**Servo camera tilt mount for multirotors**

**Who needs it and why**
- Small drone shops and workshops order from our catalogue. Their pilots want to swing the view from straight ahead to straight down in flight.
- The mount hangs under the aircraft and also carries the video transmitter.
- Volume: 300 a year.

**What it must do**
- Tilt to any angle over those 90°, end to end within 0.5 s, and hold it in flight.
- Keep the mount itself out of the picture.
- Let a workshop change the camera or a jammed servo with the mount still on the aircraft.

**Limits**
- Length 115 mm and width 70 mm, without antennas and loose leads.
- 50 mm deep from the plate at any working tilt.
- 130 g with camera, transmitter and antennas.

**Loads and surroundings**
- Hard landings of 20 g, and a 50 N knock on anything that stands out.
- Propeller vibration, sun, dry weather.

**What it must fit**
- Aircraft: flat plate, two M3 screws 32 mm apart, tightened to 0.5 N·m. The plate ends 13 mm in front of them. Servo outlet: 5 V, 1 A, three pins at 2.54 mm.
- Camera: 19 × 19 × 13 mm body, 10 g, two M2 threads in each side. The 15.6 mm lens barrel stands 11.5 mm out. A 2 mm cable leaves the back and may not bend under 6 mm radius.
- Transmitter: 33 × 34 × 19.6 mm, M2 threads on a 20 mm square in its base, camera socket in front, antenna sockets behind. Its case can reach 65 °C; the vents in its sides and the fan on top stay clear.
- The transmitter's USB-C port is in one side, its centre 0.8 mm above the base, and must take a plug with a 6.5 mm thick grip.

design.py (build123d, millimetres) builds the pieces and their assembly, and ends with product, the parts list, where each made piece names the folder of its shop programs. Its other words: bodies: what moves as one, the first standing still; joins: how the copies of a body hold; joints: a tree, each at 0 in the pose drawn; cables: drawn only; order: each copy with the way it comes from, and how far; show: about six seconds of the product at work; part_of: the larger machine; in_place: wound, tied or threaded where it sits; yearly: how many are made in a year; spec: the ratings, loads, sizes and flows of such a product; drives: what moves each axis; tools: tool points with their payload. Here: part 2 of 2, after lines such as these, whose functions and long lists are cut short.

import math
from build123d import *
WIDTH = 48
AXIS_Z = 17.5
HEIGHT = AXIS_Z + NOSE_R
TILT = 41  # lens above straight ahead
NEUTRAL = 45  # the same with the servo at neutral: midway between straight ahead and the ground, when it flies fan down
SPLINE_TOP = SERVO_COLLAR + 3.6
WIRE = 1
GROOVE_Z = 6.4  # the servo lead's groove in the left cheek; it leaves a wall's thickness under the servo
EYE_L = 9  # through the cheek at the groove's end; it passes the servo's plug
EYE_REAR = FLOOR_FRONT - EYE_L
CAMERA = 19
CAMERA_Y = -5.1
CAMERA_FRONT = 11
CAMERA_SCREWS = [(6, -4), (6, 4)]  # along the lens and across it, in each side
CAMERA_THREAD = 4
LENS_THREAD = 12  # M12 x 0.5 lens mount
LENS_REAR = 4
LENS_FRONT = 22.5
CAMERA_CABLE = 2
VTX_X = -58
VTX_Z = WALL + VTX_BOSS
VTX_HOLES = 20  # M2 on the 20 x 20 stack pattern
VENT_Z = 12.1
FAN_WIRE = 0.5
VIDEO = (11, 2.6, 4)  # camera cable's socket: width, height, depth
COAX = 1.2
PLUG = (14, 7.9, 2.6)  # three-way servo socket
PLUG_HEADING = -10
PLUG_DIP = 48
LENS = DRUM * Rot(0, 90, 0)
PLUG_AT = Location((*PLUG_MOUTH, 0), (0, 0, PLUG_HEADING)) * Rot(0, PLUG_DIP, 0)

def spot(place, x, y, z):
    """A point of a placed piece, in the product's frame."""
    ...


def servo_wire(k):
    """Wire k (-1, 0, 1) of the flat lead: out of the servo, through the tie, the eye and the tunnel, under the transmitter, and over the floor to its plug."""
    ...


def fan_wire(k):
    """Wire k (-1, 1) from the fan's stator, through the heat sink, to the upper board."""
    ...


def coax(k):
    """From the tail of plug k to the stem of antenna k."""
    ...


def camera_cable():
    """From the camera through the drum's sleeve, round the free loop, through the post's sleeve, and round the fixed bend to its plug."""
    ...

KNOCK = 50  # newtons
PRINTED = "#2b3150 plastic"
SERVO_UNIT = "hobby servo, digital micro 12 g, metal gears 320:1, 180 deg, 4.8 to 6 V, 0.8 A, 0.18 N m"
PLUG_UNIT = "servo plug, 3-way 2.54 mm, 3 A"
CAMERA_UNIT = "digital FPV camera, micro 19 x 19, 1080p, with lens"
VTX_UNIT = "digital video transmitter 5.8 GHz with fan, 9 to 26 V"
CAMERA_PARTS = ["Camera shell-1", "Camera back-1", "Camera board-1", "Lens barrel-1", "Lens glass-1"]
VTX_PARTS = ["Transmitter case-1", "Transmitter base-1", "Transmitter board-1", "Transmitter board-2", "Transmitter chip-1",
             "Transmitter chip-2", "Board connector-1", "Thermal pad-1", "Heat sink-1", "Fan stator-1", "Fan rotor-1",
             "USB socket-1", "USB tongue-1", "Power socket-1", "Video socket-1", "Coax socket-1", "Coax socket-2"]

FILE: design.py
def bought(name, material, finish, grams, **more):
    return {"bought": name, "material": material, "finish": finish, "grams": grams, **more}


def m2(start, end):
    return {"male": False, "d": 2, "pitch": 0.4, "from": list(start), "to": list(end)}


def lens_thread(male):
    return {"male": male, "d": LENS_THREAD, "pitch": 0.5, "from": [0, 0, CAMERA_FRONT], "to": [0, 0, LENS_REAR]}


def plug_threading():
    """The servo plug's way, from where it lies: turned level and square to the cheek, in at the tunnel's rear, and out by the eye."""
    middle = spot(PLUG_AT, -PLUG[0] / 2, 0, PLUG[2] / 2)
    dip, swing, mean = (math.radians(a / 2) for a in (PLUG_DIP, 90 + PLUG_HEADING, 90 - PLUG_HEADING))
    axis = Vector(math.sin(dip) * math.sin(mean), math.sin(dip) * math.cos(mean), math.cos(dip) * math.sin(swing))
    eye, over = EYE_REAR + EYE_L / 2, HEIGHT / 2
    stops = [middle, *map(Vector, ((middle.X, 0, over), (eye, 0, over), (eye, 0, GROOVE_Z), (eye, WIDTH, GROOVE_Z)))]
    return {"turn": {"at": list(middle), "axis": list(axis.normalized()), "angle": -2 * math.degrees(math.asin(axis.length))},
            "path": [list(b - a) for a, b in zip(stops, stops[1:])]}


product = {
    "name": "Servo camera tilt mount",
    "yearly": 300,
    "pieces": {
        "Frame": {"folder": "frame", "material": "PETG", "finish": PRINTED},
        "Drum": {"folder": "drum", "material": "PETG", "finish": PRINTED},
        "Drum cap": {"folder": "drum_cap", "material": "PETG", "finish": PRINTED},
        "Pivot sleeve": {"folder": "pivot_sleeve", "material": "brass C360", "finish": "brass"},
        "Mount sleeve": {"folder": "mount_sleeve", "material": "brass C360", "finish": "brass"},
        "Pivot insert": {"bought": "INSERT M3x4"},
        # All machine screws carry a dry nylon locking patch (liquid locker cracks PETG)
        "Pivot screw": {"bought": "ISO4762 M3x8", "finish": "blackened steel"},
        "Horn screw": {"bought": "TAPPING 1.7x6"},
        "Ear screw": {"bought": "TAPPING 2.2x8"},
        "Camera screw": {"bought": "ISO10642 M2x8", "finish": "blackened steel"},
        "Transmitter screw": {"bought": "ISO10642 M2x8", "finish": "blackened steel"},
        "Cable tie": bought("cable tie 2.5 x 100, nylon, 80 N", "pa66", "black plastic", 0.3, flexible=True),
        "Cable sleeve": bought("silicone tube 2 x 4, cut 4 long and slit", "silicone", "black rubber", 0.05),
        # Plugs come fitted to the leads of servo, camera and antennas, and are listed as pieces of their own
        "Servo case": bought(SERVO_UNIT, "pa6, glass-filled", "#252a44 plastic", 11),
        "Servo output": bought(SERVO_UNIT, "brass", "brass", 0.8, threads=[m2((0, 0, SPLINE_TOP), (0, 0, SPLINE_TOP - 4.5))]),
        "Servo horn": bought(SERVO_UNIT, "pa6", "white plastic", 0.3),
        "Servo plug": bought(PLUG_UNIT, "pa6", "#10121e plastic", 0.2),
        "Plug contact": bought(PLUG_UNIT, "phosphor bronze", "tin", 0.1),
        "Camera shell": bought(CAMERA_UNIT, "aluminium", "#14161f paint", 3.5, threads=[lens_thread(False), *[
            m2((side * CAMERA / 2, y, z), (side * (CAMERA / 2 - CAMERA_THREAD), y, z)) for side in (-1, 1) for z, y in CAMERA_SCREWS]]),
        "Camera back": bought(CAMERA_UNIT, "aluminium", "#14161f paint", 1),
        "Camera board": bought(CAMERA_UNIT, "FR4", "green plastic", 1),
        "Lens barrel": bought(CAMERA_UNIT, "aluminium", "#14161f paint", 2.8, threads=[lens_thread(True)]),
        "Lens glass": bought(CAMERA_UNIT, "glass", "#6e1c2c paint", 1.7),
        "Transmitter case": bought(VTX_UNIT, "aluminium", "#303a5c paint", 10),
        "Transmitter base": bought(VTX_UNIT, "aluminium", "#14161f paint", 4, threads=[
            m2((x, y, 0), (x, y, 4.5)) for x in (-VTX_HOLES / 2, VTX_HOLES / 2) for y in (-VTX_HOLES / 2, VTX_HOLES / 2)]),
        "Transmitter board": bought(VTX_UNIT, "FR4", "green plastic", 5),
        "Transmitter chip": bought(VTX_UNIT, "epoxy", "black plastic", 0.6),
        "Board connector": bought(VTX_UNIT, "pa6", "white plastic", 0.3),
        "Thermal pad": bought(VTX_UNIT, "silicone", "#7fa8c8 plastic", 0.4),
        "Heat sink": bought(VTX_UNIT, "aluminium", "#14161f paint", 5.5),
        "Fan stator": bought(VTX_UNIT, "copper", "copper", 2.4),
        "Fan rotor": bought(VTX_UNIT, "pbt, glass-filled", "#1a1c26 plastic", 0.9),
        "USB socket": bought(VTX_UNIT, "stainless steel", "stainless steel", 0.3),
        "USB tongue": bought(VTX_UNIT, "pa6", "#10121e plastic", 0.1),
        "Power socket": bought(VTX_UNIT, "pa6", "#10121e plastic", 0.1),
        "Video socket": bought(VTX_UNIT, "pa6", "#10121e plastic", 0.1),
        "Coax socket": bought(VTX_UNIT, "brass", "brass", 0.4),
        "Video plug": bought("camera cable plug, micro-coax", "pa6", "#10121e plastic", 0.3),
        "Coax plug": bought("MMCX plug, right-angle, with sleeve", "brass", "#10121e plastic", 0.6),
        "Antenna": bought("antenna 5.8 GHz, circular polarised, on a stem", "ABS", "#161c34 plastic", 3.5),
    },
    "bodies": {
        "frame": ["Frame-1"],
        "drum": ["Drum-1", "Drum cap-1", "Pivot insert-1", "Pivot sleeve-1", "Pivot screw-1", "Servo output-1", "Servo horn-1",
                 "Horn screw-1", "Horn screw-2", "Cable sleeve-1", *CAMERA_PARTS, *[f"Camera screw-{k}" for k in (1, 2, 3, 4)]],
        "fan": ["Fan rotor-1"],
    },
    "joins": [
        ["Pivot insert-1", "Drum cap-1", "press"],  # melted in, and held by its knurl
        ["Mount sleeve-1", "Frame-1", "press"],
        ["Mount sleeve-2", "Frame-1", "press"],
        ["Cable sleeve-2", "Frame-1", "press"],
        ["Cable tie-1", "Frame-1", "tie"],
        ["Lens glass-1", "Lens barrel-1", "glue"],  # the lens comes with a cemented retaining ring over its glasses
        ["Video plug-1", "Video socket-1", "press"],  # a friction latch; the post keeps the cable's pull off it
        ["Coax plug-1", "Coax socket-1", "press"],  # MMCX plugs click in on a spring ring, and can swivel
        ["Coax plug-2", "Coax socket-2", "press"],
    ],
    "joints": [
        # The servo's whole 180 degrees: a quarter turn either side of its neutral. The limits are the flight controller's
        {"name": "tilt", "type": "hinge", "on": "frame", "moves": "drum", "at": [0, CAMERA_Y, AXIS_Z], "axis": [0, -1, 0],
         "range": [NEUTRAL - 90 - TILT, NEUTRAL + 90 - TILT]},
        # The transmitter's cooling fan is no axis: its own motor turns it whenever the power is on
        {"name": "fan", "type": "hinge", "on": "frame", "moves": "fan", "at": [VTX_X, 0, VTX_Z + VENT_Z], "axis": [0, 0, 1]},
    ],
    "drives": [{"joint": "tilt", "by": ["Servo case-1", "Servo output-1"], "rated": 0.06, "peak": 0.18, "speed": 600, "brake": False}],
    "tools": [{"on": "Lens barrel-1", "at": list(spot(LENS, 0, 0, LENS_FRONT)), "payload_kg": 0.01}],
    # Rails, all from the aircraft:
    #   5 V, 0.8 A at stall, from the flight controller: servo plug (3 A), brown and red wires, to the servo's own driver and motor.
    #     The orange wire brings the 50 Hz pulse; the servo's potentiometer is the encoder. There is no brake.
    #   Battery, 9 to 26 V, 1.5 A: the aircraft's own lead goes into the transmitter's power socket, with the serial link.
    #     The transmitter feeds its fan, and the camera through the micro-coax cable, which also brings the video back.
    #     Two coaxial leads go to the antennas, whose stems the aircraft holds.
    #   The mount has no stop button: the flight controller limits the travel, and pulling the battery cuts both rails.
    "cables": [
        *[{"d": WIRE, "finish": colour, "through": servo_wire(k)}
          for k, colour in ((-1, "#7a4636 plastic"), (0, "#d8302a plastic"), (1, "#f09a3a plastic"))],
        {"d": CAMERA_CABLE, "finish": "black rubber", "through": camera_cable()},
        *[{"d": COAX, "finish": "#10121e plastic", "through": coax(k)} for k in (0, 1)],
        *[{"d": FAN_WIRE, "finish": colour, "through": fan_wire(k)} for k, colour in ((-1, "black plastic"), (1, "red plastic"))],
    ],
    # Both leads are laid while the fork is empty, and the tunnel is open to a finger from the front.
    # For repair the mount stays on the aircraft: two ear screws free the servo at any angle, and the pivot screw then frees the drum
    "order": [
        {"put": ["Frame-1"]},
        {"put": ["Pivot sleeve-1"], "from": [0, 1, 0], "travel": 6},
        # They go into the wells from the rear, and a punch through the bridge's holes presses them home
        {"put": ["Mount sleeve-1", "Mount sleeve-2"], "path": [[0, 0, 6], [-12, 0, 0]]},
        # With the servo hanging on its lead, the plug goes straight through the cheek's eye, and is passed back over the post
        {"put": ["Servo plug-1", "Plug contact-1", "Plug contact-2", "Plug contact-3"], **plug_threading()},
        {"put": VTX_PARTS, "from": [0, 0, 1], "travel": 30},
        {"put": [f"Transmitter screw-{k}" for k in (1, 2, 3, 4)], "from": [0, 0, -1], "travel": 10},
        {"group": "cap", "steps": [
            {"put": ["Drum cap-1"]},
            {"put": ["Pivot insert-1"], "from": [0, -1, 0], "travel": 6},
        ]},
        {"group": "drum", "steps": [
            {"put": ["Drum-1"]},
            {"put": ["Servo horn-1"], "from": [0, 1, 0], "travel": 6},
            {"put": ["Horn screw-1", "Horn screw-2"], "from": [0, 1, 0], "travel": 10},
            # The camera's cable slides down between the guides with it
            {"put": CAMERA_PARTS, "from": [0, -1, 0], "travel": 25},
            {"put": ["Camera screw-1", "Camera screw-2"], "from": [0, 1, 0], "travel": 12},
            {"put": ["Cable sleeve-1"], "from": [0, -1, 0], "travel": 16},
            {"put": ["@cap"], "from": [0, -1, 0], "travel": 14},
            {"put": ["Camera screw-3", "Camera screw-4"], "from": [0, -1, 0], "travel": 10},
        ]},
        # With the drum before the fork on its cable, the plug goes over the post into its socket, and the sleeve into the post
        {"put": ["Video plug-1"], "path": [[VIDEO[2] - 0.6, 0, 0], [0, 0, 6], [60, 0, 0]]},
        {"put": ["Cable sleeve-2"], "path": [[0, 0, 6], [50, 0, 0]]},
        {"put": ["@drum"], "from": [1, 0, 0], "travel": 36},
        {"put": ["Pivot screw-1"], "from": [0, -1, 0], "travel": 10},
        # A servo tester holds the output at neutral, and the lens stands at NEUTRAL to the nearest tooth, while the spline is pushed in
        {"put": ["Servo case-1", "Servo output-1"], "from": [0, 1, 0], "travel": 22},
        {"put": ["Ear screw-1", "Ear screw-2"], "from": [0, 1, 0], "travel": 25},
        {"put": ["Cable tie-1"], "in_place": "tied"},
        {"put": ["Coax plug-1", "Coax plug-2"], "from": [-1, 0, 0], "travel": 5},
        {"put": ["Antenna-1", "Antenna-2"], "from": [0, 0, 1], "travel": 20},
    ],
    "show": [
        {"move": {"tilt": -TILT, "fan": 720}, "seconds": 1},
        {"move": {"tilt": 90 - TILT, "fan": 1800}, "seconds": 1.5},
        {"move": {"tilt": -25 - TILT, "fan": 3240}, "seconds": 2},
        {"move": {"tilt": 0, "fan": 4320}, "seconds": 1.5},
    ],
    "part_of": "multirotor",
    "spec": {"grams": 115, "volts": 5,
             # The servo at stall, and a knock or a hand on what stands out; a hard landing of 20 g asks a sixth of that
             "loads": [{"joint": "tilt", "newton_metres": 0.18},
                       {"on": "Drum-1", "newtons": KNOCK, "way": [0, 0, -1]},
                       {"on": "Drum-1", "newtons": KNOCK, "way": [0, -1, 0]},
                       {"on": "Lens barrel-1", "newtons": KNOCK, "way": list(-Plane(LENS).z_dir)},
                       {"on": "Servo case-1", "newtons": KNOCK, "way": [0, 0, -1]},
                       {"on": "Transmitter case-1", "newtons": KNOCK, "way": [0, 0, 1]}]},
}
